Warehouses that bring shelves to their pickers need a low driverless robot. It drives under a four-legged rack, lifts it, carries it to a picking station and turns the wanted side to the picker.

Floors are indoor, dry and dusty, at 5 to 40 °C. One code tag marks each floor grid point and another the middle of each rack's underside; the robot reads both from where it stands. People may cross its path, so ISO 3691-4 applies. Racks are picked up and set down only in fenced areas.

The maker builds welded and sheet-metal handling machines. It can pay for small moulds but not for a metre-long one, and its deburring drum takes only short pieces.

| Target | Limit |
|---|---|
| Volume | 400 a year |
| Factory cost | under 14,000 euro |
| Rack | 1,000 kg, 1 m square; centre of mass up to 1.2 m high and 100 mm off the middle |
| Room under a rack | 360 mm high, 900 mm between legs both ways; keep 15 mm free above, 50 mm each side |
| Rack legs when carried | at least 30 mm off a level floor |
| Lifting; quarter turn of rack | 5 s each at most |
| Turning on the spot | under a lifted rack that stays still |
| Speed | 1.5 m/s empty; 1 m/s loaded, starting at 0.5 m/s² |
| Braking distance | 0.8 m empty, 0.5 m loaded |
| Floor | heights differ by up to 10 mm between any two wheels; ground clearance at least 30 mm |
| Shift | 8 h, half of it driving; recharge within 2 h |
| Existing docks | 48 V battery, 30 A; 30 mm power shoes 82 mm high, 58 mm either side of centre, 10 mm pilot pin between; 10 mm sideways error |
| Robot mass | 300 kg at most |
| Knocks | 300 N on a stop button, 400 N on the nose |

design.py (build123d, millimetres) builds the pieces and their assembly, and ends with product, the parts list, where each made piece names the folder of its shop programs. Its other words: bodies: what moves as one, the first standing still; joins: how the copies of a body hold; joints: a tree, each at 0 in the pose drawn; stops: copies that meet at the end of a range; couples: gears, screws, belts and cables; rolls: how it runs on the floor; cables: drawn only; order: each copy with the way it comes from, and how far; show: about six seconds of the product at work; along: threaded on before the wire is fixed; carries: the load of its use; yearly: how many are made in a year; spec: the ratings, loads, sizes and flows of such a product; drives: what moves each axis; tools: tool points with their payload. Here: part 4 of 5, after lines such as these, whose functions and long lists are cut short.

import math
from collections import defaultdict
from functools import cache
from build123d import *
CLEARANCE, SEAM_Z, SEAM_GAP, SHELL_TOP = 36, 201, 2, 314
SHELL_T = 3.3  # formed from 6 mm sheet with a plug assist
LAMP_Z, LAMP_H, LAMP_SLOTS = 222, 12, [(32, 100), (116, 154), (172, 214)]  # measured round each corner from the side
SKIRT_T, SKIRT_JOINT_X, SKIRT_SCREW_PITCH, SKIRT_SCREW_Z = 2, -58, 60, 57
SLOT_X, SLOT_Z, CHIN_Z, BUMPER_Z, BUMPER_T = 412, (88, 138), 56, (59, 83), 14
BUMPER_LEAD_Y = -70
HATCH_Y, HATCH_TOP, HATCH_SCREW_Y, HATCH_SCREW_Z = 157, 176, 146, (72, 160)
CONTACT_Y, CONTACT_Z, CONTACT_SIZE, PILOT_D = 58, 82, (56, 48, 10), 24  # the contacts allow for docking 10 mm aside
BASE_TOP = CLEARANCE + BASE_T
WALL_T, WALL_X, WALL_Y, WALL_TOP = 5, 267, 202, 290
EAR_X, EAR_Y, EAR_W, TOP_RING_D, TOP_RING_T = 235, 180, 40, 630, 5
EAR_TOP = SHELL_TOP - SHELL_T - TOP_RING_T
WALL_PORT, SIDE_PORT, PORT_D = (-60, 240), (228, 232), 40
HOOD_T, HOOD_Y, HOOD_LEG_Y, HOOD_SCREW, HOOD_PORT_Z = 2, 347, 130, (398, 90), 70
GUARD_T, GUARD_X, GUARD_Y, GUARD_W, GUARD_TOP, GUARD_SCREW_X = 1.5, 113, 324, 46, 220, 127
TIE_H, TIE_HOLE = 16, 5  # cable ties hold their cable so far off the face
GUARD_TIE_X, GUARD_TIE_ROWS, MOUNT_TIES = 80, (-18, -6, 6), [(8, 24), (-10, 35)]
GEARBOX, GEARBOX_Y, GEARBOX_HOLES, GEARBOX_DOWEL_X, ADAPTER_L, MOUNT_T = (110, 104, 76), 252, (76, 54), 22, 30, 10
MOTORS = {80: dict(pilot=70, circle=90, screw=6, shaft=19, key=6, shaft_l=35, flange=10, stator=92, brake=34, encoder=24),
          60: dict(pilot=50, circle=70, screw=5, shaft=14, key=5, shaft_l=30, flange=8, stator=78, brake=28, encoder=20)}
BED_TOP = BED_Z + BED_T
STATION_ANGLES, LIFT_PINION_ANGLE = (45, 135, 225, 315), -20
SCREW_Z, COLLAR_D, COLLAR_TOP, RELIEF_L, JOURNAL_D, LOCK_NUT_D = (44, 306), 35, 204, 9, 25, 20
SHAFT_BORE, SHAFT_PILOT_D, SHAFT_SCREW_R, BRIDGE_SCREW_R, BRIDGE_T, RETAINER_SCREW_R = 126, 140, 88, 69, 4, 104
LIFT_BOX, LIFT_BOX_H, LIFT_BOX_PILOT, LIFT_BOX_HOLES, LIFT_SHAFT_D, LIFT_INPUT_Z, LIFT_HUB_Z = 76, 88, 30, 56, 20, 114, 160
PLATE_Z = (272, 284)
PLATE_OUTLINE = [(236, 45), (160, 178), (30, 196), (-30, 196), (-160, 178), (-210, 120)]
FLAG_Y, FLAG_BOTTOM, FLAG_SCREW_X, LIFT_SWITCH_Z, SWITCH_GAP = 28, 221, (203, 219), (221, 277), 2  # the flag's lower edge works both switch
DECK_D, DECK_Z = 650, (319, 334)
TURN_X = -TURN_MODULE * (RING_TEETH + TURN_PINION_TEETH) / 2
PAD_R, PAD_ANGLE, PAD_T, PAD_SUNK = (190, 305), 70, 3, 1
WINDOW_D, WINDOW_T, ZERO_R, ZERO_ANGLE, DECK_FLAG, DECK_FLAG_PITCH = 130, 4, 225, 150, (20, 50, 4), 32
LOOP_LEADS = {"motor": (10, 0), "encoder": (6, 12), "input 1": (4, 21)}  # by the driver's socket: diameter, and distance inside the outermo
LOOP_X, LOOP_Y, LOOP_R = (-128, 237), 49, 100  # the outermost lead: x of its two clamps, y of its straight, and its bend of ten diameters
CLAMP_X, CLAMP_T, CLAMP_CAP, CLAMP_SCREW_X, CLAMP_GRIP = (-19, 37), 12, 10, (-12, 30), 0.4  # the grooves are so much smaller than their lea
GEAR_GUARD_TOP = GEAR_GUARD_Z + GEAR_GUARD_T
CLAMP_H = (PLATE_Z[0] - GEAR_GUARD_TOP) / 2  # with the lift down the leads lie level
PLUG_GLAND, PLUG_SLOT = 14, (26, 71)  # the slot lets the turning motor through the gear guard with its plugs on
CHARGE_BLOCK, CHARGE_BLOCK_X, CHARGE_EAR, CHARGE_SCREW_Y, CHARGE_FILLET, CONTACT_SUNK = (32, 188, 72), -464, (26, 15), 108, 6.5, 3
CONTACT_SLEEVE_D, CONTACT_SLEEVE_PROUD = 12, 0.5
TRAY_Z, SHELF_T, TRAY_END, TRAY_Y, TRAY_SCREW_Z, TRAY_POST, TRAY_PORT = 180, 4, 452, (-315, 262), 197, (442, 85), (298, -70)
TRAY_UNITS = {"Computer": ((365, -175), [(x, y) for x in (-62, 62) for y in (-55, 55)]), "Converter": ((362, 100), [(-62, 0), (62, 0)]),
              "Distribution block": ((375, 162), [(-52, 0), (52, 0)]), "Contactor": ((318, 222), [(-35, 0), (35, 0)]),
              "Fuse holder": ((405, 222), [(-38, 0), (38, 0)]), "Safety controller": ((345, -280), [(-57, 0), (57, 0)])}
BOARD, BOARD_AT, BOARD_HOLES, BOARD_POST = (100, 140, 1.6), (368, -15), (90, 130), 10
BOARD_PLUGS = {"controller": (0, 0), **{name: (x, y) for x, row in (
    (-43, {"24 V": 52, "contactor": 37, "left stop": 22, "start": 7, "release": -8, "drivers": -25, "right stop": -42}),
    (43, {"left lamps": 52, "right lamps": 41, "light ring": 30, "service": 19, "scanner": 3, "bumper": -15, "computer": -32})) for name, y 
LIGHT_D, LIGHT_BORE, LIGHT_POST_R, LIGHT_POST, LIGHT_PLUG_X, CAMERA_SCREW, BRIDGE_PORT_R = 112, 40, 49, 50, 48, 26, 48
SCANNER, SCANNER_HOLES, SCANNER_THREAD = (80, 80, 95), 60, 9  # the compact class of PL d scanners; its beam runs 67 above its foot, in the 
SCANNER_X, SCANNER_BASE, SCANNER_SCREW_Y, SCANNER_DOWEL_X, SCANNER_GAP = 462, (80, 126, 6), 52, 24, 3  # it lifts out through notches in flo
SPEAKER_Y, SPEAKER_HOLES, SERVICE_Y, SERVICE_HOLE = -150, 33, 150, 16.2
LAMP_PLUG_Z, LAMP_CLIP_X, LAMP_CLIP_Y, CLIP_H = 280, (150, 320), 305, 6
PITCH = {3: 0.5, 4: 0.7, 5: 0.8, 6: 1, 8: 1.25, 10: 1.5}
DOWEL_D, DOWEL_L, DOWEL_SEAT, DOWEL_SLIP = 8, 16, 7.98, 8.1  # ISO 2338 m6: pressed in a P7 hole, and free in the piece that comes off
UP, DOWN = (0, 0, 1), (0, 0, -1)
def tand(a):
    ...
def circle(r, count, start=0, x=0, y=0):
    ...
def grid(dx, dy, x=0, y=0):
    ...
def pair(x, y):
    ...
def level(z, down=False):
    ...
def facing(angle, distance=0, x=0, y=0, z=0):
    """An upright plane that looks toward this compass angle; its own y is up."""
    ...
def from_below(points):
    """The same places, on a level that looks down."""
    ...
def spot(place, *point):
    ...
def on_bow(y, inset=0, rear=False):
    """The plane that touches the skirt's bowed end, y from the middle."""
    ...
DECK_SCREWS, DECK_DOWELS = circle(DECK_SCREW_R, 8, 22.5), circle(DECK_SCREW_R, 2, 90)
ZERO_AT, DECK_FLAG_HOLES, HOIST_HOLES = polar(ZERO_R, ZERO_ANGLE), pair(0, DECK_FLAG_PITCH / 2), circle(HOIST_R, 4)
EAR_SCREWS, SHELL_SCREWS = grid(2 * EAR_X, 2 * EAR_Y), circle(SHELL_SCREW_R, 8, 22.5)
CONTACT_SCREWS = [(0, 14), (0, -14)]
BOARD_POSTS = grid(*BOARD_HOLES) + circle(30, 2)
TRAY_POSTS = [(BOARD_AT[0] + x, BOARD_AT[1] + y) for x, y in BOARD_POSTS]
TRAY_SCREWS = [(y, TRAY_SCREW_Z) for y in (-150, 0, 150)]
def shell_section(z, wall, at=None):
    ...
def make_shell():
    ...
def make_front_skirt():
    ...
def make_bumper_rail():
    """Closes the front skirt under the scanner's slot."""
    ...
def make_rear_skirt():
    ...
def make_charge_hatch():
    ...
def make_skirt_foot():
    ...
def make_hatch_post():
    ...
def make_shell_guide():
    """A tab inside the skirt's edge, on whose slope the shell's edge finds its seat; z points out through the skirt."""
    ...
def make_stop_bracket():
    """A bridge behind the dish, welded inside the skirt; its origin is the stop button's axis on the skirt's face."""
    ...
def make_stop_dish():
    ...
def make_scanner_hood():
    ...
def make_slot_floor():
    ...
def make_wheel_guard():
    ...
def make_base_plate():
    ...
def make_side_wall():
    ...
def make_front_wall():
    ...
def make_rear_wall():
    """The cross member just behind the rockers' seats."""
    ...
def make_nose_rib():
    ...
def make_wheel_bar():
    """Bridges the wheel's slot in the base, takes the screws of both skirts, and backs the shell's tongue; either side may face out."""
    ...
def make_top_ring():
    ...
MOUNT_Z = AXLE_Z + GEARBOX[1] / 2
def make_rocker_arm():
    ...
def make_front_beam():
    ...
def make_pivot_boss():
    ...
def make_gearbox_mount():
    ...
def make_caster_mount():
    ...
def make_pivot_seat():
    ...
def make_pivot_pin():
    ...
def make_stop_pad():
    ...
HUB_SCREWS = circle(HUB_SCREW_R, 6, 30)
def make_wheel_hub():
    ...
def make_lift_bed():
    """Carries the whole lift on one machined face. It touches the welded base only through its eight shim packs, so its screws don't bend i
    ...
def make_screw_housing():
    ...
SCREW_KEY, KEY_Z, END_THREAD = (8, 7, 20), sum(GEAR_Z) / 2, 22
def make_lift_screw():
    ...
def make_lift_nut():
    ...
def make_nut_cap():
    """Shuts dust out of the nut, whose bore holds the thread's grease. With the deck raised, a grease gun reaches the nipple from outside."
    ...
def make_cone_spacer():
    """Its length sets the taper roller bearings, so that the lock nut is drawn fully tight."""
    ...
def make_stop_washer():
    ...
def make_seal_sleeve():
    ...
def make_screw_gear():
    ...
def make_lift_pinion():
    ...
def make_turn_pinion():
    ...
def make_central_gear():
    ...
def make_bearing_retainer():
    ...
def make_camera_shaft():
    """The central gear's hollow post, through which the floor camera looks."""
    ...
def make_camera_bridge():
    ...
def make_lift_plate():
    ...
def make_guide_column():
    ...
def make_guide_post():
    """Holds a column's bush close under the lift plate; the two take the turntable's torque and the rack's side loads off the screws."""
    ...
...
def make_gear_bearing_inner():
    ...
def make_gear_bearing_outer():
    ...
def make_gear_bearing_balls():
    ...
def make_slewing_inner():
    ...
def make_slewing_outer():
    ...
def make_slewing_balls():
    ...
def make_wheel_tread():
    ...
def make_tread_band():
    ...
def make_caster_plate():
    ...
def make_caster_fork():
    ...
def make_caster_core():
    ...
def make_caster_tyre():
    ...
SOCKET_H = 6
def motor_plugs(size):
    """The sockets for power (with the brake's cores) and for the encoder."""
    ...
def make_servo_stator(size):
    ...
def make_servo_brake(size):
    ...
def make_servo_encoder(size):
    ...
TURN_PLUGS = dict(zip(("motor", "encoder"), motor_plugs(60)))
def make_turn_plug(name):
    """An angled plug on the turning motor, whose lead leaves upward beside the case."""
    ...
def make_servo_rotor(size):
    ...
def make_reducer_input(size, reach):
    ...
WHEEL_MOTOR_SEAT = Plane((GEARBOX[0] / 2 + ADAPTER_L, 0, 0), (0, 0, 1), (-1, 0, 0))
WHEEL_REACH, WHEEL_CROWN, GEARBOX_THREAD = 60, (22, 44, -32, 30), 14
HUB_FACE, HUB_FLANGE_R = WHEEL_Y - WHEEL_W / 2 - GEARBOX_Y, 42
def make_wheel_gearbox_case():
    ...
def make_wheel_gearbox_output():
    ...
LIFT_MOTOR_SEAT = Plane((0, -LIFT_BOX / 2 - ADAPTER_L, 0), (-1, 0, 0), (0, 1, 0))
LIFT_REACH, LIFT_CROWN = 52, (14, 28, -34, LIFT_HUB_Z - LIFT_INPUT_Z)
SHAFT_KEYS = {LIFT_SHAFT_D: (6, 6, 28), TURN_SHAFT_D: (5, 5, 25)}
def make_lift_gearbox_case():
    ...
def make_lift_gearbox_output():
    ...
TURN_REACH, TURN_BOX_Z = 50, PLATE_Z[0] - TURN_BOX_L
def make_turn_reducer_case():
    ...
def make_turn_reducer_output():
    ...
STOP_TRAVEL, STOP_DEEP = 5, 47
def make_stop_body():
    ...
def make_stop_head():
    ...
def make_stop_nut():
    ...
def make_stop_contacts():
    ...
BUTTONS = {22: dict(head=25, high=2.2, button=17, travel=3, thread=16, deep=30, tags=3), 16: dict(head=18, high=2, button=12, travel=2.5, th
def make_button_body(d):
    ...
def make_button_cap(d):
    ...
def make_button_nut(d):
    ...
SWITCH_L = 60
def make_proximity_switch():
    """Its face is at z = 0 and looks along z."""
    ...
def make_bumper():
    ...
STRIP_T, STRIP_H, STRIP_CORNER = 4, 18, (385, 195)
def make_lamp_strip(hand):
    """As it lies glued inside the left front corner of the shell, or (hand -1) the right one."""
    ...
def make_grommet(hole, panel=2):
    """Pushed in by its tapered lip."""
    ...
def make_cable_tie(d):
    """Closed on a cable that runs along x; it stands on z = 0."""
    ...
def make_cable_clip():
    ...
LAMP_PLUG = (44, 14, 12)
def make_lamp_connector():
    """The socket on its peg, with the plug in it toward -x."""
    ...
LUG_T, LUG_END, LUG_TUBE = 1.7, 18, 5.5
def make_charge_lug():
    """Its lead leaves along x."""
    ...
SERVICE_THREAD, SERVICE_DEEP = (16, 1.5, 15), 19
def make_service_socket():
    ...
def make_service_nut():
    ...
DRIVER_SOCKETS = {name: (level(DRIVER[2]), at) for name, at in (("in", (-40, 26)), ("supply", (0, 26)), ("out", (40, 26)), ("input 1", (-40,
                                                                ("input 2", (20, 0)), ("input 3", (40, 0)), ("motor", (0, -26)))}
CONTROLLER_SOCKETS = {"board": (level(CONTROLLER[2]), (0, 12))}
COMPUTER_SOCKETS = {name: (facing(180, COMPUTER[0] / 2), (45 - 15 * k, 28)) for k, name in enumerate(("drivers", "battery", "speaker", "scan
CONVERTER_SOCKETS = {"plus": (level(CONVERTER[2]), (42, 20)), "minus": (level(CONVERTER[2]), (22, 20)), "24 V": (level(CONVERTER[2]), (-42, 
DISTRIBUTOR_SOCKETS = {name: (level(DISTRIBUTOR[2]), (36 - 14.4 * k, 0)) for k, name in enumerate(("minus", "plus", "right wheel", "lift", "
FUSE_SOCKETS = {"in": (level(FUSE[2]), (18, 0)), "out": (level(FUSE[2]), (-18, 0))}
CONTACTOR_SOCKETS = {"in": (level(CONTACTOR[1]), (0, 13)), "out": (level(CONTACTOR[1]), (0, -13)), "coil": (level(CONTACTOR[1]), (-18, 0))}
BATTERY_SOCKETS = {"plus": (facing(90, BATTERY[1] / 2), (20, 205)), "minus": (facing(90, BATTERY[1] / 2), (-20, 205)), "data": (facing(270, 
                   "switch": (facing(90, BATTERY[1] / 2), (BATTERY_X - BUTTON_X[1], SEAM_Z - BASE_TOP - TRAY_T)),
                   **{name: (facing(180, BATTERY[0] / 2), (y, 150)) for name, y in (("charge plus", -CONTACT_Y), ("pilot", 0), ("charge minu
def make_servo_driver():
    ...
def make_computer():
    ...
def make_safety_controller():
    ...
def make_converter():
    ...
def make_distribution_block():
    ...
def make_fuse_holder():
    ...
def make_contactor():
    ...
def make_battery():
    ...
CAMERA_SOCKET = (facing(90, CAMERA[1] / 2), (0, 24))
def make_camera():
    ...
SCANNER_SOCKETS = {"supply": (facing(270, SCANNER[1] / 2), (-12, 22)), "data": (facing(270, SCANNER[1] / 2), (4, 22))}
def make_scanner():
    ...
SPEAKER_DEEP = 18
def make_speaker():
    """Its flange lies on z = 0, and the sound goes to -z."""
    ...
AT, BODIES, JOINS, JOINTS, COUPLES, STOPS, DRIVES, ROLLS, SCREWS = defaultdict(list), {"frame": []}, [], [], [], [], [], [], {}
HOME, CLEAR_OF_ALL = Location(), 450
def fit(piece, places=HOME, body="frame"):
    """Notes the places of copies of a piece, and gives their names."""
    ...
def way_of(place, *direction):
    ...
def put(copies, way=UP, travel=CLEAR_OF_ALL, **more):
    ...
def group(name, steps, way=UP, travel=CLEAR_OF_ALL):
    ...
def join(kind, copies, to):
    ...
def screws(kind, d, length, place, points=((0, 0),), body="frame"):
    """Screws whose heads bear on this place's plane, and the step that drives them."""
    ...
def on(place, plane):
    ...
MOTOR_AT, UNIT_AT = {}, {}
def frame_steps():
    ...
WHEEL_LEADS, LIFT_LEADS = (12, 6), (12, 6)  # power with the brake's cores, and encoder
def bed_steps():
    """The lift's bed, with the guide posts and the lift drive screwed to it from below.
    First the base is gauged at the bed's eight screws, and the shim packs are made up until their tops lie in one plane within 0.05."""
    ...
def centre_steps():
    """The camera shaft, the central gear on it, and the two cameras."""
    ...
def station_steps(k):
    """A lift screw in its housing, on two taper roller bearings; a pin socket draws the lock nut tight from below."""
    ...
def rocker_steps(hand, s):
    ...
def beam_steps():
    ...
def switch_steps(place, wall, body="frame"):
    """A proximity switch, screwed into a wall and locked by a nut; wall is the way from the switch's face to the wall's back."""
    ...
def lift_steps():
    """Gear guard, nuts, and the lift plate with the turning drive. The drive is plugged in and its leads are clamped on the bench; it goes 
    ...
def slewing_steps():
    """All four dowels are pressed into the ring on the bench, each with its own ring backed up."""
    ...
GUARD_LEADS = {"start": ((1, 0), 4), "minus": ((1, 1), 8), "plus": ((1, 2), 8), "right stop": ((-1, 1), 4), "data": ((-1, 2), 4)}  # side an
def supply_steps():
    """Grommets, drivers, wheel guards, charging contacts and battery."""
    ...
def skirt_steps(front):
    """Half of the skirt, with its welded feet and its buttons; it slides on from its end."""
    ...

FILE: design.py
def nose_steps():
    """The hatch, the scanner's hood, the tray with the electrics, and last the scanner."""
    steps = put(fit("Charge hatch"), (-1, 0, 0))
    for s in (1, -1):
        steps += screws("Button screw", 5, 8, on_bow(s * HATCH_SCREW_Y, 0, True), [(0, z) for z in HATCH_SCREW_Z])
    hood, roof = fit("Scanner hood"), SLOT_Z[1] + HOOD_T
    UNIT_AT["Speaker"] = speaker = Location(facing(180, HOOD_T - SLOT_X, 0, SPEAKER_Y, sum(SLOT_Z) / 2))
    UNIT_AT["service"] = service = Location(facing(0, SLOT_X, 0, SERVICE_Y, sum(SLOT_Z) / 2))
    hooded = ([{"put": hood}] + put(join("weld", fit("Slot floor"), hood), (1, 0, 0)) + put(fit("Speaker", speaker), (-1, 0, 0))  # stitch welds
              + screws("Button screw", 3, 8, on(speaker, level(-HOOD_T, True)), grid(SPEAKER_HOLES, SPEAKER_HOLES))
              + put(fit("Speaker nut", [speaker * Pos(*p, 2) for p in grid(SPEAKER_HOLES, SPEAKER_HOLES)]), (-1, 0, 0), 30)
              + put(fit("Service socket", service), (1, 0, 0)) + put(fit("Service nut", service), (-1, 0, 0), 30)
              + put(join("snap", fit("Grommet 20", facing(0, SLOT_X, 0, BUMPER_LEAD_Y, HOOD_PORT_Z)), hood), (-1, 0, 0))
              + put(fit("Standoff M4x40", [Pos(*p, roof) for p in pair(*TRAY_POST)])) + screws("Button screw", 4, 8, level(SLOT_Z[1], True), pair(*TRAY_POST)))
    steps += [{"group": "hood", "steps": hooded}, {"put": ["@hood"], "path": [[0, 0, 35], [-11.5, 0, 0], [0, 0, CLEAR_OF_ALL]]}]  # past the shell's guides
    steps += screws("Button screw", 5, 8, level(BASE_TOP + HOOD_T), pair(*HOOD_SCREW))
    tray, face = fit("Electronics tray"), TRAY_Z + SHELF_T
    bare = ([{"put": tray}] + put(join("snap", fit("Grommet 30", Pos(*TRAY_PORT, face)), tray)) + put(fit("Standoff M3x10", [Pos(*p, face) for p in TRAY_POSTS]))
            + screws("Cap screw", 3, 8, level(TRAY_Z, True), from_below(TRAY_POSTS)))
    steps += group("tray", bare) + screws("Button screw", 5, 10, facing(0, WALL_X + SHELF_T), TRAY_SCREWS) + screws("Button screw", 4, 10, level(face), pair(*TRAY_POST))
    for name, z in zip(("low switch", "high switch"), LIFT_SWITCH_Z):
        tip = PLATE_OUTLINE[0][0] + SWITCH_GAP
        UNIT_AT[name] = Location(facing(180, -tip, 0, FLAG_Y, z))
        steps += switch_steps(UNIT_AT[name], WALL_X - tip)
    for name, (centre, feet) in TRAY_UNITS.items():
        UNIT_AT[name] = at = Pos(*centre, face)
        steps += put(fit(name, at)) + screws("Cap screw", 4, 6, at * Pos(0, 0, 2), feet)
    UNIT_AT["Stop board"] = at = Pos(*BOARD_AT, face + BOARD_POST)
    steps += put(fit("Stop board", at)) + screws("Cap screw", 3, 6, at * Pos(0, 0, BOARD[2]), BOARD_POSTS)
    foot = Pos(SCANNER_X, 0, BASE_TOP)
    UNIT_AT["Scanner"] = top = foot * Pos(0, 0, SCANNER_BASE[2])
    scanner = [{"put": fit("Scanner base", foot)}] + put(fit("Scanner", top)) + screws("Sunk screw", 5, 12, on(foot, level(0, True)), grid(SCANNER_HOLES, SCANNER_HOLES))
    return steps + group("scanner", scanner) + screws("Button screw", 5, 12, top, pair(0, SCANNER_SCREW_Y))


def top_steps():
    """The shell on its ring, and the deck. For service the deck comes off, the two lamp plugs are drawn, and shell and ring lift off as one by the four ear screws."""
    shell, clips = fit("Shell"), [level(SHELL_TOP - SHELL_T, True).location * Pos(*p) for x in LAMP_CLIP_X for p in grid(2 * x, 2 * LAMP_CLIP_Y)]
    cover = put(join("glue", fit("Cable clip", clips), shell), DOWN)
    for hand, s in (("Left", 1), ("Right", -1)):
        for turn in (HOME, Rot(0, 0, 180)):
            cover += [{"put": join("glue", fit(f"{hand} lamp strip", turn), shell), "path": [way_of(turn, -15, -15 * s, 0), [0, 0, -250]]}]
    at, body = Pos(0, 0, DECK_Z[0]), "turntable"
    deck, flag = fit("Deck", at, body), Rot(0, 0, ZERO_ANGLE) * Pos(ZERO_R, 0) * level(DECK_Z[0], True).location
    table = ([{"put": deck}] + put(join("glue", fit("Grip pad", [Pos(0, 0, DECK_Z[1] - PAD_SUNK) * Rot(0, 0, a) for a in STATION_ANGLES], body), deck))
             + put(join("glue", fit("Deck window", Pos(0, 0, DECK_Z[1] - WINDOW_T - 1), body), deck)) + put(fit("Deck flag", flag, body), DOWN)
             + screws("Sunk screw", 4, 12, flag * Pos(0, 0, DECK_FLAG[2]), DECK_FLAG_HOLES, body))
    return (put(fit("Top ring", Pos(0, 0, EAR_TOP))) + screws("Button screw", 5, 10, level(EAR_TOP + TOP_RING_T), EAR_SCREWS)
            + group("shell", [{"put": shell}] + cover) + put(fit("Shell screw", [Pos(*p, SHELL_TOP) for p in SHELL_SCREWS]), UP, 20)
            + group("deck", table) + screws("Sunk screw", 8, 25, level(DECK_Z[1]), DECK_SCREWS, body))


ORDER = (frame_steps() + bed_steps() + centre_steps() + [step for k in (1, 2, 3, 4) for step in station_steps(k)]
         + rocker_steps("left", 1) + rocker_steps("right", -1) + beam_steps() + lift_steps() + slewing_steps() + supply_steps()
         + skirt_steps(True) + skirt_steps(False) + nose_steps() + top_steps())


# ---------------------------------------------------------------- harness

def lead(d, finish, *corners, wide=None):
    """A cable along these corners, bent at four diameters' radius, or three where the way is short; wide gives a corner a radius of its own.
    A corner is (x, y, z) on the frame, or (body, x, y, z)."""
    bodies = [c[0] if len(c) == 4 else "frame" for c in corners]
    points = [Vector(c[-3:]) for c in corners]
    runs = [b - a for a, b in zip(points, points[1:])]
    cuts = [0, *[(wide or {}).get(corner, 4 * d) * tand(before.get_angle(after) / 2) for corner, before, after in zip(corners[1:], runs, runs[1:])], 0]
    shares = [0.96 * run.length / max(a + b, 0.96 * run.length) for run, a, b in zip(runs, cuts, cuts[1:])]
    mark = lambda k, point, run: [bodies[k], [round(v, 1) for v in point], [round(v, 3) for v in run.normalized()]]
    through = [mark(0, points[0], runs[0])]
    for k, (before, after) in enumerate(zip(runs, runs[1:]), 1):
        cut = cuts[k] * min(shares[k - 1:k + 1])
        through += [mark(k, points[k] - before.normalized() * cut, before), mark(k, points[k] + after.normalized() * cut, after)][:1 + (cut > 0.01)]
    return {"d": d, "finish": f"{finish} rubber", "through": through + [mark(-1, points[-1], runs[-1])]}


def mouth(place, socket, high=SOCKET_H):
    return tuple(round(v, 1) for v in spot(on(place, socket[0]), *socket[1], high))


def hop(a, z, *more):
    """Up from one socket, along some corners at this height, and down into another."""
    return [a, (*a[:2], z), *[(*p, z) for p in more[:-1]], (*more[-1][:2], z), more[-1]]


def over_guard(name, z):
    """From rear to front: down from this height to a lead's two ties on a wheel guard, and up again."""
    (s, row), d = GUARD_LEADS[name]
    y, tied = s * (GUARD_Y + GUARD_TIE_ROWS[row]), GUARD_TOP + GUARD_T / 2 + TIE_H
    return [(-200, y, z), (-GUARD_X, y, tied), (GUARD_X, y, tied), (200, y, z)]


SOCKETS = {"Battery": BATTERY_SOCKETS, "Computer": COMPUTER_SOCKETS, "Converter": CONVERTER_SOCKETS, "Distribution block": DISTRIBUTOR_SOCKETS,
           "Fuse holder": FUSE_SOCKETS, "Contactor": CONTACTOR_SOCKETS, "Safety controller": CONTROLLER_SOCKETS}
WALL_LANE_X, COMPUTER_LANE_X, RISER_X, UNDER_TRAY_Z, LEAD_PITCH = 280, 285, 378, 169, 4.4  # the ways that several leads share
SUPPLY_D, SUPPLY_Z, BUS_D, BUS_Y, LAMP_FEED_Z = 11, 292, 6, 268, 289


def terminal(unit, name):
    return mouth(UNIT_AT[unit], SOCKETS.get(unit, DRIVER_SOCKETS)[name])


def tail(unit, depth, y=0):
    return spot(UNIT_AT[unit], 0, y, -depth)


def board_plug(name):
    return spot(UNIT_AT["Stop board"], *BOARD_PLUGS[name], BOARD[2])


def guard_row(name):
    return over_guard(name, 0)[0][1]


def sideways(end, y):
    """Into a socket that looks to the side."""
    return [(end[0], y, end[2]), end]


def to_board(name, z, *via):
    return [*[(*p, z) for p in via], (*board_plug(name)[:2], z), board_plug(name)]


def along_wall(name, z, y):
    """From this y along the front wall to a plug of the board."""
    return to_board(name, z, (WALL_LANE_X, y), (WALL_LANE_X, board_plug(name)[1]))


def to_computer(name, z, *via, x=COMPUTER_LANE_X):
    end = terminal("Computer", name)
    return [*[(*p, z) for p in via], (x, end[1], z), (x, *end[1:]), end]


def supply_leads():
    fuse, block, cables = terminal("Fuse holder", "out"), "Distribution block", []
    for name, finish, x, end in (("plus", "red", 330, terminal("Fuse holder", "in")), ("minus", "black", 310, terminal(block, "minus"))):
        start, y = terminal("Battery", name), guard_row(name)
        cables.append(lead(8, finish, *sideways(start, y)[::-1], *over_guard(name, start[2]), (x, y, start[2]), (*end[:2], start[2]), end))
    cables += [lead(8, "red", *hop(fuse, 272, terminal("Contactor", "in"))), lead(8, "red", *hop(terminal("Contactor", "out"), 272, terminal(block, "plus"))),
               lead(3, "red", *hop(fuse, 237, (428, 175), (428, 145), terminal("Converter", "plus"))), lead(3, "black", *hop(terminal(block, "minus"), 237, terminal("Converter", "minus"))),
               lead(4, "grey", *hop(terminal("Converter", "24 V"), 245, board_plug("24 V")))]
    for name, y in (("turn", 285), ("left wheel", 298), ("lift", -285), ("right wheel", -298)):
        start, end = terminal(block, name), terminal(name, "supply")
        cables.append(lead(SUPPLY_D, "orange", start, (*start[:2], SUPPLY_Z), (start[0], y, SUPPLY_Z), (200, y, end[2]), *sideways(end, y)))
    x, bow = CHARGE_BLOCK_X + CONTACT_SLEEVE_PROUD + LUG_TUBE / 2 + 0.1, CHARGE_BLOCK_X - 6
    for name, d, z in (("charge plus", 6, CONTACT_SCREWS[0][1] + LUG_END), ("pilot", 3, 5), ("charge minus", 6, CONTACT_SCREWS[0][1] + LUG_END)):
        end = terminal("Battery", name)
        cables.append(lead(d, "black", (x, end[1], CONTACT_Z + z), (x, end[1], 135), (bow, end[1], 160), (bow, *end[1:]), end))
    return cables


def control_leads():
    """The bus from the stop board through the four drivers to the computer, and the leads of the units on the tray."""
    leave, enter = lambda name, y: sideways(terminal(name, "out"), y)[::-1], lambda name, y: sideways(terminal(name, "in"), y)
    z, coil = terminal("turn", "in")[2], terminal("Contactor", "coil")
    over_battery = [(-310, y, high) for y, high in ((BUS_Y, z), (200, 295), (-200, 295), (-BUS_Y, z))]
    bus = [[*along_wall("drivers", 253, 200)[::-1], (WALL_LANE_X, BUS_Y, z), *enter("turn", BUS_Y)], leave("turn", BUS_Y) + enter("left wheel", BUS_Y),
           leave("left wheel", BUS_Y) + over_battery + enter("right wheel", -BUS_Y), leave("right wheel", -BUS_Y) + enter("lift", -BUS_Y),
           leave("lift", -BUS_Y) + to_computer("drivers", z, (COMPUTER_LANE_X, -BUS_Y))]
    return [*[lead(BUS_D, "purple", *corners) for corners in bus],
            lead(4, "purple", *sideways(terminal("Battery", "data"), guard_row("data"))[::-1], *over_guard("data", 251), *to_computer("battery", 251, (275, guard_row("data")), x=275)),
            lead(5, "grey", *to_board("computer", 252)[::-1], *to_computer("board", 252, (board_plug("computer")[0], -100), (COMPUTER_LANE_X, -100))),
            lead(9, "yellow", *hop(board_plug("controller"), 265, terminal("Safety controller", "board"))),
            lead(5, "grey", *hop(coil, 260, (coil[0], 110), (350, 50), board_plug("contactor")))]


def button_leads():
    left, right = tail("left stop", STOP_DEEP, -14), tail("right stop", STOP_DEEP, -14)
    start, power, release = [tail(name, BUTTONS[d]["deep"] + 7) for name, d in (("start", 22), ("power", 22), ("release", 16))]
    stop_y, start_y = guard_row("right stop"), guard_row("start")
    return [lead(4, "yellow", *sideways(left, 270)[::-1], (left[0], 270, 236), *along_wall("left stop", 236, 270)),
            lead(4, "yellow", *sideways(right, -270)[::-1], (right[0], -270, 245), (-250, stop_y, 245), *over_guard("right stop", 245),
                 *to_board("right stop", 245, (300, stop_y), (board_plug("right stop")[0], -240))),
            lead(4, "grey", *sideways(start, start_y)[::-1], (start[0], start_y, 241), *over_guard("start", 241), *along_wall("start", 241, start_y)),
            lead(4, "grey", power, terminal("Battery", "switch")),
            lead(4, "yellow", *sideways(release, 296)[::-1], (release[0], 296, 246), *along_wall("release", 246, 280))]


def lamp_leads():
    """On each side the frame's lead ends in a socket under the shell's opening; from its plug on, the two leads belong to the shell."""
    rim = shell_section(LAMP_Z, SHELL_T + STRIP_T)
    strip, end, clipped, cables = rim.position_at(LAMP_SLOTS[0][0] / rim.length), LAMP_PLUG[0] / 2, SHELL_TOP - SHELL_T - CLIP_H, []
    for hand, s in (("left", 1), ("right", -1)):
        y, lane = s * (WALL_Y + WALL_T + LAMP_PLUG[2] / 2), s * LAMP_CLIP_Y
        cables.append(lead(4, "grey", (end, y, LAMP_PLUG_Z), (40, y, LAMP_PLUG_Z), (62, y, LAMP_FEED_Z), (210, y, LAMP_FEED_Z), *to_board(f"{hand} lamps", LAMP_PLUG_Z, (WALL_LANE_X, y))))
        for way in (1, -1):
            x, z = way * abs(strip.X), LAMP_PLUG_Z + way * LEAD_PITCH / 2
            cables.append(lead(4, "grey", (-end, y, z), (3 * way - 45, y, z), (3 * way - 45, lane, 298), (way * 100, lane, 300), (way * 130, lane, clipped), (way * 350, lane, clipped),
                               (x - 7 * way, s * 320, 262), (x - 7 * way, s * 320, LAMP_Z), (x, s * abs(strip.Y), LAMP_Z)))
    return cables


def nose_leads():
    """Five leads lie side by side under the tray, and come up through its port."""
    lane = lambda k: TRAY_PORT[1] + k * LEAD_PITCH
    up = lambda k, z, x=TRAY_PORT[0]: [(RISER_X, lane(k), UNDER_TRAY_Z), (x, lane(k), UNDER_TRAY_Z), (x, lane(k), z)]
    through_hood = lambda k, x: [(x, lane(k), HOOD_PORT_Z), (RISER_X, lane(k), HOOD_PORT_Z)]
    from_hood = lambda p: [p, (RISER_X, *p[1:]), (RISER_X, p[1], UNDER_TRAY_Z)]
    supply, data = [mouth(UNIT_AT["Scanner"], socket, -4) for socket in SCANNER_SOCKETS.values()]
    edge, corner = spot(on_bow(BUMPER_LEAD_Y).location, 0, sum(BUMPER_Z) / 2, 0), (385, -74)
    return [lead(4, "grey", *from_hood(spot(UNIT_AT["Speaker"], 0, 0, SPEAKER_DEEP)), *up(-2, 264, TRAY_PORT[0] + 2), *to_computer("speaker", 264, (COMPUTER_LANE_X, -130))),
            lead(4, "yellow", edge, (480, edge[1] + 1.5, edge[2]), *through_hood(-1, 468), *up(-1, 220), *to_board("bumper", 220, corner)),
            lead(4, "green", data, *through_hood(0, data[0]), *up(0, 258, TRAY_PORT[0] - 6), *to_computer("scanner", 258, (COMPUTER_LANE_X, -110))),
            lead(4, "yellow", supply, *through_hood(1, supply[0]), *up(1, 225), *to_board("scanner", 225, corner)),
            lead(4, "grey", *from_hood(tail("service", SERVICE_DEEP)), *up(2, 230), *to_board("service", 230, corner))]


def lift_leads():
    """Cameras, light ring and the lift's two switches."""
    wy, wz = WALL_PORT
    rack, floor = mouth(UNIT_AT["rack camera"], CAMERA_SOCKET), mouth(UNIT_AT["floor camera"], CAMERA_SOCKET)
    lamp = spot(UNIT_AT["light ring"], LIGHT_PLUG_X, 0, 0)
    cables = [lead(4, "green", rack, (100, 0, rack[2]), *to_computer("rack camera", wz, (180, wy + 8), (COMPUTER_LANE_X, wy + 8))),
              lead(4, "green", *sideways(floor, -BRIDGE_PORT_R)[::-1], (0, -BRIDGE_PORT_R, 225), *to_computer("floor camera", wz + 6, (180, wy - 6), (COMPUTER_LANE_X, wy - 6))),
              lead(4, "grey", lamp, (*lamp[:2], 212), (80, -34, 226), (180, wy + 10, wz - 7), (340, wy + 10, wz - 7), *to_board("light ring", wz - 2, (385, wy + 10)))]
    for name, socket, x, y in (("low switch", "input 2", 317, -268), ("high switch", "input 3", 311, -262)):
        end = tail(name, SWITCH_L)
        cables.append(lead(4, "grey", end, (x, *end[1:]), *[(x, end[1], 261)] * (end[2] < wz), (x, y, 261), *sideways(terminal("lift", socket), y)))
    return cables


def motor_leads():
    """The wheel and lift motors' power leads, then their encoder leads."""
    cables, tied = [], MOUNT_Z + MOUNT_T + TIE_H
    for k, (socket, finish) in enumerate((("motor", "orange"), ("encoder", "green"))):
        plug = lambda name, size: mouth(MOTOR_AT[name], motor_plugs(size)[k])
        for hand, s in (("left", 1), ("right", -1)):
            start, end, body, y = plug(f"{hand} wheel", 80), terminal(f"{hand} wheel", socket), f"{hand} rocker", s * (GEARBOX_Y + MOUNT_TIES[k][1])
            rise = [(-70, y, end[2]), *sideways(end, y)] if k else sideways(end, s * 292)
            cables.append(lead(WHEEL_LEADS[k], finish, (body, *start), (body, *start[:2], (188, tied)[k]), (body, (110, 195)[k], y, tied), (body, -28, y, tied), *rise))
        x, z, y = SIDE_PORT[0] + (-3, 8)[k], SIDE_PORT[1] + (-7, 6)[k], (290, 276)[k]  # in the side wall's port, and outside it
        start = plug("lift", 80)
        rise = [(*start[:2], 181), (243, -140, 200), (x, -185, z)] if k else [(*start[:2], z), (x, -185, z)]
        cables.append(lead(LIFT_LEADS[k], finish, start, *rise, (x, -y, z), *sideways(terminal("lift", socket), -y)))
    return cables


def loop_leads():
    """Turning motor and zero switch. Only the span between the two clamps flexes: its wide bend opens to give the 5 mm of length that the stroke asks."""
    z, cables = GEAR_GUARD_TOP + CLAMP_H, []
    for (socket, (d, inside)), finish, outside in zip(LOOP_LEADS.items(), ("orange", "green", "grey"), (290, 276, 262)):
        x, y = LOOP_X[1] - inside, LOOP_Y + inside
        if socket in TURN_PLUGS:
            riding = [(TURN_X, y, TURN_BOX_Z + TURN_PLUGS[socket][1][1] + PLUG_GLAND), (TURN_X, y, z)]
        else:
            riding = [tail("zero switch", SWITCH_L), (*ZERO_AT, z), (LOOP_X[0] - 2 * CLAMP_T, y, z)]
        cables.append(lead(d, finish, *[("lift", *p) for p in riding + [(LOOP_X[0] + CLAMP_T / 2, y, z)]], (x, y, z), (x, outside, z),
                           *sideways(terminal("turn", socket), outside), wide={(x, y, z): LOOP_R - inside}))
    return cables


# ---------------------------------------------------------------- the pieces' materials and the bought units' names

STEEL, SHEET, GEAR_STEEL, ALLOY = "mild steel S235", "steel DC01", "alloy steel 42CrMo4", "aluminium 6061-T6"
SKIRT_GREY, FRAME_GREY, RED = "#55524f paint", "#38393b paint", "#c8372f rubber"
MADE = {
    ("ABS", "#5f8fd6 paint"): ["Shell"],
    (SHEET, SKIRT_GREY): ["Front skirt", "Bumper rail", "Rear skirt", "Charge hatch", "Shell guide"],
    (STEEL, SKIRT_GREY): ["Skirt foot", "Hatch post", "Stop bracket"],
    (SHEET, "#26272a paint"): ["Scanner hood", "Slot floor", "Wheel guard"],
    (SHEET, "zinc steel"): ["Battery tray", "Battery strap", "Gear guard", "Lead fence", "Pinion guard"],
    ("aluminium 5052-H32", "aluminium"): ["Electronics tray"],
    ("structural steel S355", FRAME_GREY): ["Base plate", "Rocker arm", "Front beam", "Pivot boss", "Gearbox mount", "Caster mount"],
    (STEEL, FRAME_GREY): ["Side wall", "Front wall", "Rear wall", "Nose rib", "Wheel bar"],
    (STEEL, "zinc steel"): ["Top ring", "Lift plate", "Lift flag", "Deck flag", "Bearing retainer", "Camera bridge"],
    ("structural steel S355", "blackened steel"): ["Lift bed"],
    ("steel C45", "blackened steel"): ["Pivot seat", "Screw housing", "Stop washer", "Wheel hub", "Guide post"],
    ("steel C45", "ground steel"): ["Lift screw", "Seal sleeve", "Pivot pin", "Cone spacer"],
    ("hardened shaft steel", "ground steel"): ["Guide column"],
    (GEAR_STEEL, "steel"): ["Central gear"],
    ("case-hardening steel 16MnCr5", "steel"): ["Screw gear", "Lift pinion", "Turn pinion"],
    ("phosphor bronze", "bronze"): ["Lift nut"],
    (ALLOY, "aluminium"): ["Deck", "Camera shaft", "Scanner base", "Nut cap"],
    ("rubber NBR", "black rubber"): ["Stop pad", "Grip pad"],
    ("foam", "black foam"): ["Battery pad"],
    ("acrylic", "clear"): ["Deck window"],
    ("ABS", "#e8b923 plastic"): ["Stop dish"],
    ("phenolic laminate", "black plastic"): ["Charge block"],
    ("acetal (POM)", "black plastic"): ["Clamp block", "Clamp cap"],
    ("copper", "nickel"): ["Charge contact", "Pilot contact", "Contact sleeve"],
    ("FR4", "green plastic"): ["Stop board", "Light ring"],
}


def bought(name, material, finish, grams, *threads, **more):
    return {"bought": name, "material": material, "finish": finish, "grams": grams, **({"threads": sum(threads, [])} if threads else {}), **more}


def tapped(points, d, depth, plane, pitch=None, male=False):
    """Threads that go down from a plane."""
    ends = lambda p, z: [round(v, 2) for v in spot(plane.location, *p, z)]
    return [{"male": male, "d": d, "pitch": pitch or PITCH[d], "from": ends(p, 0), "to": ends(p, -depth)} for p in points]


def motor_threads(size, plane):
    return tapped(circle(MOTORS[size]["circle"] / 2, 4, 45), MOTORS[size]["screw"], 14, plane.reverse())


def standoff(d, length, grams):
    ends = [tapped([(0, 0)], d, min(STANDOFF_THREAD, length / 2), end) for end in (level(length), level(0, True))]
    return bought(f"hexagon standoff M{d} x {length}, female-female, {STANDOFF_FLATS[d]} across flats, brass", "brass", "brass", grams, *ends)


def push_button(d, name, grams):
    return {f"Button {d} body": bought(name, "stainless steel 304", "stainless steel", grams[0], tapped([(0, 0)], d, BUTTONS[d]["thread"], level(0), 1, True)),
            f"Button {d} cap": bought(name, "stainless steel 304", "stainless steel", grams[1]),
            f"Button {d} nut": bought(name, "nickel brass", "nickel", grams[2], tapped([(0, 0)], d, 3, level(-SKIRT_T), 1))}


SERVO_80 = "servo motor 48 V 750 W, 2.39 N m, 3000 rpm, 80 flange, 17-bit encoder, 24 V spring brake"
SERVO_60 = "servo motor 48 V 400 W, 1.27 N m, 3000 rpm, 60 flange, 17-bit encoder, 24 V spring brake, with two angled plugs on cable-chain leads"
WHEEL_BOX = "right-angle wheel gearbox 20:1, sealed, flange output on taper roller bearings, 8 kN radial"
LIFT_GEARBOX, TURN_REDUCER = "right-angle gearbox 10:1, sealed, 20 mm keyed shaft, 70 N m", "planetary reducer 35:1, 60 flange, 16 mm keyed shaft on taper roller bearings, 50 N m, 2.9 kN radial"
SLEWING = "four-point ball slewing ring 190 x 316 x 36, sealed, 156 teeth module 2"
TYRE = "press-on tyre 200 x 50 x 140, cast polyurethane 93 Shore A bonded to a steel band, 700 kg"
SERVICE_SOCKET = "circular connector M12 A, 4 pins, panel, front mount, 250 V, 4 A"
CASTER = "twin-wheel swivel caster 80 mm, polyurethane, ball races, 400 kg"
TAPER, THIN = "taper roller bearing 32005, 25 x 47 x 15", "thin section bearing 150 x 190 x 20, radial, sealed, 61 kN"
STOP_BUTTON = "emergency stop button 22 mm, 40 mm head, twist release, 2 NC"

STRIP = bought("flexible LED strip 24 V 3 W, potted in smoked polyurethane, self-adhesive", "polyurethane", "#2f3648 plastic", 22)
BEARING_STEEL = "bearing steel 100Cr6"
BOUGHT = {
    "Dowel": {"bought": f"ISO2338 {DOWEL_D}x{DOWEL_L}"},
    "Switch nut": {"bought": "ISO4035 M12x1"}, "Speaker nut": {"bought": "ISO4032 M3"}, "Nipple nut": {"bought": "ISO4035 M6"}, "Washer M6": {"bought": "ISO7089 M6"},
    "Clinch nut": {"bought": "CLINCH M5"},
    "Shim pack": bought("pack of slotted machinery shims 35 x 30, slot 9, leaves from 0.05, made up to 1.5 mm on the mean", "stainless steel 304", "stainless steel", 10),
    "Spring washer M6": bought("conical spring washer DIN 6796 M6, 6.4 x 14 x 1.5, drawn flat", "spring steel", "zinc steel", 1.4),
    "Thick washer M10": bought("heavy washer DIN 7349 M10, 10.5 x 25 x 4", "steel C45", "zinc steel", 12.7),
    "Shell screw": bought("flanged button head screw ISO 7380-2 M{} x {}".format(*SHELL_SCREW), "zinc steel", "zinc steel", 2.4, tapped([(0, 0)], *SHELL_SCREW, level(0), male=True)),
    "Grease nipple": bought("grease nipple M6, DIN 71412 A, straight", "zinc steel", "zinc steel", 3.1, tapped([(0, 0)], 6, NIPPLE_THREAD, level(0), male=True)),
    "Standoff M3x10": standoff(3, BOARD_POST, 1.7), "Standoff M3x50": standoff(3, LIGHT_POST, 10.4), "Standoff M4x40": standoff(4, 40, 12.7),
    **{"Key {}x{}x{}".format(*k): bought("parallel key DIN6885 A {} x {} x {}, steel C45".format(*k), "steel C45", "bright steel", round(0.0072 * math.prod(k), 1))
       for k in (SCREW_KEY, *SHAFT_KEYS.values())},
    "Circlip": bought("shaft circlip DIN 471 25 x 1.2, groove 23.9 x 1.3", "spring steel", "blackened steel", 1.8),
    "Pivot bush": bought("flanged bronze bush with graphite plugs 25 x 32 x 20, flange 38 x 4, outside s6", "bronze", "bronze", 62),
    "Taper bearing cup": bought(TAPER, BEARING_STEEL, "ground steel", 36), "Taper bearing cone": bought(TAPER, BEARING_STEEL, "ground steel", 74),
    "Shaft seal": bought("rotary shaft seal 30 x 47 x 7, type A, nbr", "rubber", "black rubber", 15.8),
    "End cover": bought("end cover 47 x 6.5, nbr on steel", "rubber", "black rubber", 14),
    "Lock nut": bought("slotted shaft nut GUK M20x1 with a nylon locking ring", "steel C45", "blackened steel", 30, tapped([(0, 0)], LOCK_NUT_D, LOCK_NUT[1], level(LOCK_NUT[1]), 1)),
    "Gear bearing outer ring": bought(THIN, BEARING_STEEL, "ground steel", 529), "Gear bearing inner ring": bought(THIN, BEARING_STEEL, "ground steel", 470),
    "Gear bearing balls": bought(THIN, "steel balls in a brass cage", "brass", 145),
    "Slewing inner ring": bought(SLEWING, GEAR_STEEL, "steel", 4100), "Slewing balls": bought(SLEWING, BEARING_STEEL, "ground steel", 300),
    "Slewing outer ring": bought(SLEWING, GEAR_STEEL, "steel", 5400, tapped(DECK_SCREWS, 8, 16, level(DECK_Z[0]))),
    "Guide bush": bought("flanged bronze bush with graphite plugs 30 x 38 x 40, flange 46 x 4, outside s6, 30 kN", "bronze", "bronze", 150),
    "Wheel tread": bought(TYRE, "polyurethane", RED, 820), "Tread band": bought(TYRE, STEEL, "blackened steel", 890),
    "Caster plate": bought(CASTER, STEEL, "zinc steel", 830),
    "Caster fork": bought(CASTER, STEEL, "zinc steel", 730), "Caster core": bought(CASTER, "aluminium", "aluminium", 290), "Caster tyre": bought(CASTER, "polyurethane", RED, 80),
    "Servo 80 stator": bought(SERVO_80, "aluminium, iron and copper", "black paint", 1800), "Servo 80 rotor": bought(SERVO_80, "steel and magnets", "steel", 900),
    "Servo 80 brake": bought(SERVO_80, "steel and copper", "#4a4c50 paint", 700), "Servo 80 encoder": bought(SERVO_80, "aluminium", "black plastic", 200),
    "Servo 60 stator": bought(SERVO_60, "aluminium, iron and copper", "black paint", 800), "Servo 60 rotor": bought(SERVO_60, "steel and magnets", "steel", 420),
    "Servo 60 brake": bought(SERVO_60, "steel and copper", "#4a4c50 paint", 350), "Servo 60 encoder": bought(SERVO_60, "aluminium", "black plastic", 100),
    "Servo 60 power plug": bought(SERVO_60, "pa6", "black plastic", 14), "Servo 60 encoder plug": bought(SERVO_60, "pa6", "black plastic", 14),
    "Wheel gearbox case": bought(WHEEL_BOX, "aluminium", "aluminium", 3000, motor_threads(80, WHEEL_MOTOR_SEAT),
                                 *[tapped(grid(*GEARBOX_HOLES), 8, GEARBOX_THREAD, facing(a, GEARBOX[1] / 2)) for a in (90, 270)]),
    "Wheel gearbox input": bought(WHEEL_BOX, GEAR_STEEL, "steel", 340),
    "Wheel gearbox output": bought(WHEEL_BOX, GEAR_STEEL, "steel", 1880, tapped(HUB_SCREWS, 8, HUB_FACE - WHEEL_CROWN[3], level(HUB_FACE))),
    "Lift gearbox case": bought(LIFT_GEARBOX, "aluminium", "aluminium", 2000, motor_threads(80, LIFT_MOTOR_SEAT),
                                tapped(grid(LIFT_BOX_HOLES, LIFT_BOX_HOLES), 6, GEARBOX_THREAD, level(BED_TOP - LIFT_INPUT_Z, True))),
    "Lift gearbox input": bought(LIFT_GEARBOX, GEAR_STEEL, "steel", 310), "Lift gearbox output": bought(LIFT_GEARBOX, GEAR_STEEL, "steel", 700),
    "Turn reducer case": bought(TURN_REDUCER, "steel and aluminium", "aluminium", 800, motor_threads(60, level(TURN_BOX_Z)),
                                tapped(circle(MOTORS[60]["circle"] / 2, 4, 45), 5, GEARBOX_THREAD, level(PLATE_Z[0]))),
    "Turn reducer input": bought(TURN_REDUCER, GEAR_STEEL, "steel", 180), "Turn reducer output": bought(TURN_REDUCER, GEAR_STEEL, "steel", 320),
    "Stop body": bought(STOP_BUTTON, "pa6", "black plastic", 14, tapped([(0, 0)], 22, 12.5, level(-0.5), 1.5, True)), "Stop head": bought(STOP_BUTTON, "pa6", "#e0453f plastic", 14),
    "Stop nut": bought(STOP_BUTTON, "pa6", "grey plastic", 4, tapped([(0, 0)], 22, 6, level(-SKIRT_T), 1.5)), "Stop contacts": bought(STOP_BUTTON, "pa6", "grey plastic", 28),
    **push_button(22, "panel push button 22 mm, momentary, flush, 5 A, lit 24 V", (28.8, 4.8, 5)), **push_button(16, "panel push button 16 mm, momentary, flush, 3 A, 2 NO", (13.7, 2.3, 2.4)),
    "Proximity switch": bought("inductive proximity switch M12x1, 4 mm, PNP, 24 V", "nickel brass", "nickel", 25, tapped([(0, 0)], 12, SWITCH_L - 9, level(-0.5), 1, True)),
    "Bumper": bought("safety edge 24 x 14 with two normally closed contact chains, self-adhesive, 24 V", "rubber EPDM", "#3c3b3a rubber", 260),
    "Left lamp strip": STRIP, "Right lamp strip": STRIP,
    "Grommet 20": bought("rubber grommet for a 20 mm hole, 20 x 15, 2 mm panel", "rubber", "black rubber", 1.9),
    "Bridge grommet": bought("rubber grommet for a 20 mm hole, 20 x 15, 4 mm panel", "rubber", "black rubber", 2.2),
    "Grommet 30": bought("rubber grommet for a 30 mm hole, 30 x 24, 4 mm panel", "rubber", "black rubber", 3.9),
    "Grommet 40": bought("rubber grommet for a 40 mm hole, 40 x 32, 5 mm panel", "rubber", "black rubber", 6.8),
    **{f"Cable tie {d}": bought(f"push-mount cable tie with a fir-tree foot for a {TIE_HOLE} mm hole, closed on {d} mm", "pa6", "black plastic", 0.5) for d in (4, 6, 8, 12)},
    "Cable clip": bought("self-adhesive cable clip 19 x 19, closed on 4 mm", "pa6", "black plastic", 1.2),
    "Lamp connector": bought("latching two-pole plug and socket, 5 A, on a fir-tree foot", "pa6", "black plastic", 7),
    "Charge lug": bought("tubular cable lug 6 mm2, M6", "copper, tinned", "tin", 2.1),
    "Service socket": bought(SERVICE_SOCKET, "nickel brass", "nickel", 21, tapped([(0, 0)], SERVICE_THREAD[0], SERVICE_THREAD[2], level(0), SERVICE_THREAD[1], True)),
    "Service nut": bought(SERVICE_SOCKET, "nickel brass", "nickel", 2.8, tapped([(0, 0)], SERVICE_THREAD[0], 3, level(-HOOD_T), SERVICE_THREAD[1])),
    "Servo driver": bought("servo driver 48 V, 20 A, 60 A peak, CANopen Safety, safe speed, two-channel safe torque off and safe brake control, own 24 V input for logic and brake",
                           "aluminium", "#2c2d30 paint", 450),
    "Computer": bought("fanless navigation computer 24 V 25 W with inertial unit, CAN and radio", "aluminium", "#2c2d30 paint", 900),
    "Safety controller": bought("programmable safety controller 24 V 5 W, PL e, 12 inputs, 2 test outputs, 6 monitored outputs, CANopen Safety", "pa6", "#e8b923 plastic", 300),
    "Converter": bought("DC-DC converter 48 V to 24 V 10 A, potted, fused", "aluminium", "aluminium", 450),
    "Distribution block": bought("two-pole distribution block 100 A with four 30 A fuses", "pa6", "grey plastic", 180),
    "Contactor": bought("DC contactor 100 A, 24 V coil, with precharge and a mirror contact", "pa6", "black plastic", 190),
    "Fuse holder": bought("fuse holder with 80 A 58 V fuse", "pa6", "black plastic", 70),
    "Battery": bought("lithium iron phosphate battery 48 V 40 Ah in a steel case, with BMS protection, thermistor, fuse and on-off input", "steel and cells", "#2b4f7c paint", 22000),
    "Camera": bought("code-reading camera 29 mm with lens and its own LEDs, PoE 3 W", "aluminium", "black paint", 110),
    "Scanner": bought("safety laser scanner 80 x 80 x 95, 270 degrees, PL d, 24 V 6 W, two OSSD outputs, switched fields", "aluminium and polycarbonate", "black plastic", 800,
                      tapped(grid(SCANNER_HOLES, SCANNER_HOLES), 5, SCANNER_THREAD, level(0, True))),
    "Speaker": bought("voice loudspeaker with a 40 mm front flange, 8 ohm, 2 W", "zinc steel", "zinc steel", 44),
}

if __name__ == "__main__":
    assembly = Compound(children=[
        *[at * make_base_plate() for at in AT["Base plate"]],  # Base plate
        *[at * make_side_wall() for at in AT["Side wall"]],  # Side wall
        *[at * make_front_wall() for at in AT["Front wall"]],  # Front wall
        *[at * make_rear_wall() for at in AT["Rear wall"]],  # Rear wall
        *[at * make_nose_rib() for at in AT["Nose rib"]],  # Nose rib
        *[at * make_wheel_bar() for at in AT["Wheel bar"]],  # Wheel bar
        *[at * make_lift_bed() for at in AT["Lift bed"]],  # Lift bed
        *[at * make_guide_post() for at in AT["Guide post"]],  # Guide post
        *[at * make_camera_shaft() for at in AT["Camera shaft"]],  # Camera shaft
        *[at * make_central_gear() for at in AT["Central gear"]],  # Central gear
        *[at * make_bearing_retainer() for at in AT["Bearing retainer"]],  # Bearing retainer
        *[at * make_camera_bridge() for at in AT["Camera bridge"]],  # Camera bridge
        *[at * make_light_ring() for at in AT["Light ring"]],  # Light ring
        *[at * make_lift_pinion() for at in AT["Lift pinion"]],  # Lift pinion
        *[at * make_screw_housing() for at in AT["Screw housing"]],  # Screw housing
        *[at * make_lift_screw() for at in AT["Lift screw"]],  # Lift screw
        *[at * make_screw_gear() for at in AT["Screw gear"]],  # Screw gear
        *[at * make_seal_sleeve() for at in AT["Seal sleeve"]],  # Seal sleeve
        *[at * make_cone_spacer() for at in AT["Cone spacer"]],  # Cone spacer
        *[at * make_rocker_arm() for at in AT["Rocker arm"]],  # Rocker arm
        *[at * make_pivot_boss() for at in AT["Pivot boss"]],  # Pivot boss
        *[at * make_pivot_seat() for at in AT["Pivot seat"]],  # Pivot seat
        *[at * make_gearbox_mount() for at in AT["Gearbox mount"]],  # Gearbox mount
        *[at * make_caster_mount() for at in AT["Caster mount"]],  # Caster mount
        *[at * make_stop_pad() for at in AT["Stop pad"]],  # Stop pad
        *[at * make_pivot_pin() for at in AT["Pivot pin"]],  # Pivot pin
        *[at * make_wheel_hub() for at in AT["Wheel hub"]],  # Wheel hub
        *[at * make_front_beam() for at in AT["Front beam"]],  # Front beam
        *[at * make_gear_guard() for at in AT["Gear guard"]],  # Gear guard
        *[at * make_lead_fence() for at in AT["Lead fence"]],  # Lead fence
        *[at * make_clamp_block() for at in AT["Clamp block"]],  # Clamp block
        *[at * make_clamp_cap() for at in AT["Clamp cap"]],  # Clamp cap
        *[at * make_lift_nut() for at in AT["Lift nut"]],  # Lift nut
        *[at * make_nut_cap() for at in AT["Nut cap"]],  # Nut cap
        *[at * make_stop_washer() for at in AT["Stop washer"]],  # Stop washer
        *[at * make_lift_plate() for at in AT["Lift plate"]],  # Lift plate
        *[at * make_turn_pinion() for at in AT["Turn pinion"]],  # Turn pinion
        *[at * make_guide_column() for at in AT["Guide column"]],  # Guide column
        *[at * make_pinion_guard() for at in AT["Pinion guard"]],  # Pinion guard
        *[at * make_lift_flag() for at in AT["Lift flag"]],  # Lift flag
        *[at * make_wheel_guard() for at in AT["Wheel guard"]],  # Wheel guard
        *[at * make_charge_block() for at in AT["Charge block"]],  # Charge block
        *[at * make_charge_contact() for at in AT["Charge contact"]],  # Charge contact
        *[at * make_pilot_contact() for at in AT["Pilot contact"]],  # Pilot contact
        *[at * make_contact_sleeve() for at in AT["Contact sleeve"]],  # Contact sleeve
        *[at * make_battery_tray() for at in AT["Battery tray"]],  # Battery tray
        *[at * make_battery_strap() for at in AT["Battery strap"]],  # Battery strap
        *[at * make_battery_pad() for at in AT["Battery pad"]],  # Battery pad
        *[at * make_front_skirt() for at in AT["Front skirt"]],  # Front skirt
        *[at * make_skirt_foot() for at in AT["Skirt foot"]],  # Skirt foot
        *[at * make_stop_bracket() for at in AT["Stop bracket"]],  # Stop bracket
        *[at * make_shell_guide() for at in AT["Shell guide"]],  # Shell guide
        *[at * make_bumper_rail() for at in AT["Bumper rail"]],  # Bumper rail
        *[at * make_stop_dish() for at in AT["Stop dish"]],  # Stop dish
        *[at * make_rear_skirt() for at in AT["Rear skirt"]],  # Rear skirt
        *[at * make_hatch_post() for at in AT["Hatch post"]],  # Hatch post
        *[at * make_charge_hatch() for at in AT["Charge hatch"]],  # Charge hatch
        *[at * make_scanner_base() for at in AT["Scanner base"]],  # Scanner base
        *[at * make_scanner_hood() for at in AT["Scanner hood"]],  # Scanner hood
        *[at * make_slot_floor() for at in AT["Slot floor"]],  # Slot floor
        *[at * make_electronics_tray() for at in AT["Electronics tray"]],  # Electronics tray
        *[at * make_stop_board() for at in AT["Stop board"]],  # Stop board
        *[at * make_shell() for at in AT["Shell"]],  # Shell
        *[at * make_deck() for at in AT["Deck"]],  # Deck
        *[at * make_grip_pad() for at in AT["Grip pad"]],  # Grip pad
        *[at * make_deck_window() for at in AT["Deck window"]],  # Deck window
        *[at * make_deck_flag() for at in AT["Deck flag"]],  # Deck flag
        *[at * make_top_ring() for at in AT["Top ring"]],  # Top ring
        *[at * make_dowel() for at in AT["Dowel"]],  # Dowel
        *[at * make_shim_pack() for at in AT["Shim pack"]],  # Shim pack
        *[at * make_clinch_nut() for at in AT["Clinch nut"]],  # Clinch nut
        *[at * make_cable_tie(12) for at in AT["Cable tie 12"]],  # Cable tie 12
        *[at * make_cable_tie(8) for at in AT["Cable tie 8"]],  # Cable tie 8
        *[at * make_cable_tie(6) for at in AT["Cable tie 6"]],  # Cable tie 6
        *[at * make_gear_bearing_outer() for at in AT["Gear bearing outer ring"]],  # Gear bearing outer ring
        *[at * make_gear_bearing_balls() for at in AT["Gear bearing balls"]],  # Gear bearing balls
        *[at * make_gear_bearing_inner() for at in AT["Gear bearing inner ring"]],  # Gear bearing inner ring
        *[at * make_grommet(20, BRIDGE_T) for at in AT["Bridge grommet"]],  # Bridge grommet
        *[at * make_camera() for at in AT["Camera"]],  # Camera
        *[at * make_standoff(3, 50) for at in AT["Standoff M3x50"]],  # Standoff M3x50
        *[at * make_lift_gearbox_output() for at in AT["Lift gearbox output"]],  # Lift gearbox output
        *[at * make_reducer_input(80, LIFT_REACH) for at in AT["Lift gearbox input"]],  # Lift gearbox input
        *[at * make_servo_rotor(80) for at in AT["Servo 80 rotor"]],  # Servo 80 rotor
        *[at * make_servo_stator(80) for at in AT["Servo 80 stator"]],  # Servo 80 stator
        *[at * make_servo_encoder(80) for at in AT["Servo 80 encoder"]],  # Servo 80 encoder
        *[at * make_servo_brake(80) for at in AT["Servo 80 brake"]],  # Servo 80 brake
        *[at * make_lift_gearbox_case() for at in AT["Lift gearbox case"]],  # Lift gearbox case
        *[at * make_key(6, 6, 28) for at in AT["Key 6x6x28"]],  # Key 6x6x28
        *[at * make_taper_cup() for at in AT["Taper bearing cup"]],  # Taper bearing cup
        *[at * make_taper_cone() for at in AT["Taper bearing cone"]],  # Taper bearing cone
        *[at * make_key(8, 7, 20) for at in AT["Key 8x7x20"]],  # Key 8x7x20
        *[at * make_shaft_seal() for at in AT["Shaft seal"]],  # Shaft seal
        *[at * make_lock_nut() for at in AT["Lock nut"]],  # Lock nut
        *[at * make_end_cover() for at in AT["End cover"]],  # End cover
        *[at * make_pivot_bush() for at in AT["Pivot bush"]],  # Pivot bush
        *[at * make_circlip() for at in AT["Circlip"]],  # Circlip
        *[at * make_wheel_gearbox_output() for at in AT["Wheel gearbox output"]],  # Wheel gearbox output
        *[at * make_reducer_input(80, WHEEL_REACH) for at in AT["Wheel gearbox input"]],  # Wheel gearbox input
        *[at * make_wheel_gearbox_case() for at in AT["Wheel gearbox case"]],  # Wheel gearbox case
        *[at * make_wheel_tread() for at in AT["Wheel tread"]],  # Wheel tread
        *[at * make_tread_band() for at in AT["Tread band"]],  # Tread band
        *[at * make_caster_tyre() for at in AT["Caster tyre"]],  # Caster tyre
        *[at * make_caster_plate() for at in AT["Caster plate"]],  # Caster plate
        *[at * make_caster_fork() for at in AT["Caster fork"]],  # Caster fork
        *[at * make_caster_core() for at in AT["Caster core"]],  # Caster core
        *[at * make_guide_bush() for at in AT["Guide bush"]],  # Guide bush
        *[at * make_grease_nipple() for at in AT["Grease nipple"]],  # Grease nipple
        *[at * make_nipple_nut() for at in AT["Nipple nut"]],  # Nipple nut
        *[at * make_turn_reducer_output() for at in AT["Turn reducer output"]],  # Turn reducer output
        *[at * make_reducer_input(60, TURN_REACH) for at in AT["Turn reducer input"]],  # Turn reducer input
        *[at * make_servo_rotor(60) for at in AT["Servo 60 rotor"]],  # Servo 60 rotor
        *[at * make_servo_stator(60) for at in AT["Servo 60 stator"]],  # Servo 60 stator
        *[at * make_servo_encoder(60) for at in AT["Servo 60 encoder"]],  # Servo 60 encoder
        *[at * make_servo_brake(60) for at in AT["Servo 60 brake"]],  # Servo 60 brake
        *[at * make_turn_plug("motor") for at in AT["Servo 60 power plug"]],  # Servo 60 power plug
        *[at * make_turn_plug("encoder") for at in AT["Servo 60 encoder plug"]],  # Servo 60 encoder plug
        *[at * make_turn_reducer_case() for at in AT["Turn reducer case"]],  # Turn reducer case
        *[at * make_key(5, 5, 25) for at in AT["Key 5x5x25"]],  # Key 5x5x25
        *[at * make_proximity_switch() for at in AT["Proximity switch"]],  # Proximity switch
        *[at * make_switch_nut() for at in AT["Switch nut"]],  # Switch nut
        *[at * make_slewing_outer() for at in AT["Slewing outer ring"]],  # Slewing outer ring
        *[at * make_slewing_inner() for at in AT["Slewing inner ring"]],  # Slewing inner ring
        *[at * make_slewing_balls() for at in AT["Slewing balls"]],  # Slewing balls
        *[at * make_grommet(PORT_D, WALL_T) for at in AT["Grommet 40"]],  # Grommet 40
        *[at * make_servo_driver() for at in AT["Servo driver"]],  # Servo driver
        *[at * make_cable_tie(4) for at in AT["Cable tie 4"]],  # Cable tie 4
        *[at * make_washer("Washer M6") for at in AT["Washer M6"]],  # Washer M6
        *[at * make_washer("Spring washer M6") for at in AT["Spring washer M6"]],  # Spring washer M6
        *[at * make_washer("Thick washer M10") for at in AT["Thick washer M10"]],  # Thick washer M10
        *[at * make_charge_lug() for at in AT["Charge lug"]],  # Charge lug
        *[at * make_battery() for at in AT["Battery"]],  # Battery
        *[at * make_bumper() for at in AT["Bumper"]],  # Bumper
        *[at * make_button_body(16) for at in AT["Button 16 body"]],  # Button 16 body
        *[at * make_button_cap(16) for at in AT["Button 16 cap"]],  # Button 16 cap
        *[at * make_button_nut(16) for at in AT["Button 16 nut"]],  # Button 16 nut
        *[at * make_stop_body() for at in AT["Stop body"]],  # Stop body
        *[at * make_stop_head() for at in AT["Stop head"]],  # Stop head
        *[at * make_stop_nut() for at in AT["Stop nut"]],  # Stop nut
        *[at * make_stop_contacts() for at in AT["Stop contacts"]],  # Stop contacts
        *[at * make_button_body(22) for at in AT["Button 22 body"]],  # Button 22 body
        *[at * make_button_cap(22) for at in AT["Button 22 cap"]],  # Button 22 cap
        *[at * make_button_nut(22) for at in AT["Button 22 nut"]],  # Button 22 nut
        *[at * make_scanner() for at in AT["Scanner"]],  # Scanner
        *[at * make_speaker() for at in AT["Speaker"]],  # Speaker
        *[at * make_speaker_nut() for at in AT["Speaker nut"]],  # Speaker nut
        *[at * make_service_socket() for at in AT["Service socket"]],  # Service socket
        *[at * make_service_nut() for at in AT["Service nut"]],  # Service nut
        *[at * make_grommet(20) for at in AT["Grommet 20"]],  # Grommet 20
        *[at * make_standoff(4, 40) for at in AT["Standoff M4x40"]],  # Standoff M4x40
        *[at * make_grommet(30, SHELF_T) for at in AT["Grommet 30"]],  # Grommet 30
        *[at * make_standoff(3, 10) for at in AT["Standoff M3x10"]],  # Standoff M3x10
        *[at * make_computer() for at in AT["Computer"]],  # Computer
        *[at * make_safety_controller() for at in AT["Safety controller"]],  # Safety controller
        *[at * make_converter() for at in AT["Converter"]],  # Converter
        *[at * make_distribution_block() for at in AT["Distribution block"]],  # Distribution block
        *[at * make_contactor() for at in AT["Contactor"]],  # Contactor
        *[at * make_fuse_holder() for at in AT["Fuse holder"]],  # Fuse holder
        *[at * make_lamp_strip(1) for at in AT["Left lamp strip"]],  # Left lamp strip
        *[at * make_lamp_strip(-1) for at in AT["Right lamp strip"]],  # Right lamp strip
        *[at * make_cable_clip() for at in AT["Cable clip"]],  # Cable clip
        *[at * make_lamp_connector() for at in AT["Lamp connector"]],  # Lamp connector
        *[at * make_shell_screw() for at in AT["Shell screw"]],  # Shell screw
        *[at * make_button_screw(3, 8) for at in AT["Button screw M3x8"]],  # Button screw M3x8
        *[at * make_button_screw(4, 10) for at in AT["Button screw M4x10"]],  # Button screw M4x10
        *[at * make_button_screw(4, 6) for at in AT["Button screw M4x6"]],  # Button screw M4x6
        *[at * make_button_screw(4, 8) for at in AT["Button screw M4x8"]],  # Button screw M4x8
        *[at * make_button_screw(5, 10) for at in AT["Button screw M5x10"]],  # Button screw M5x10
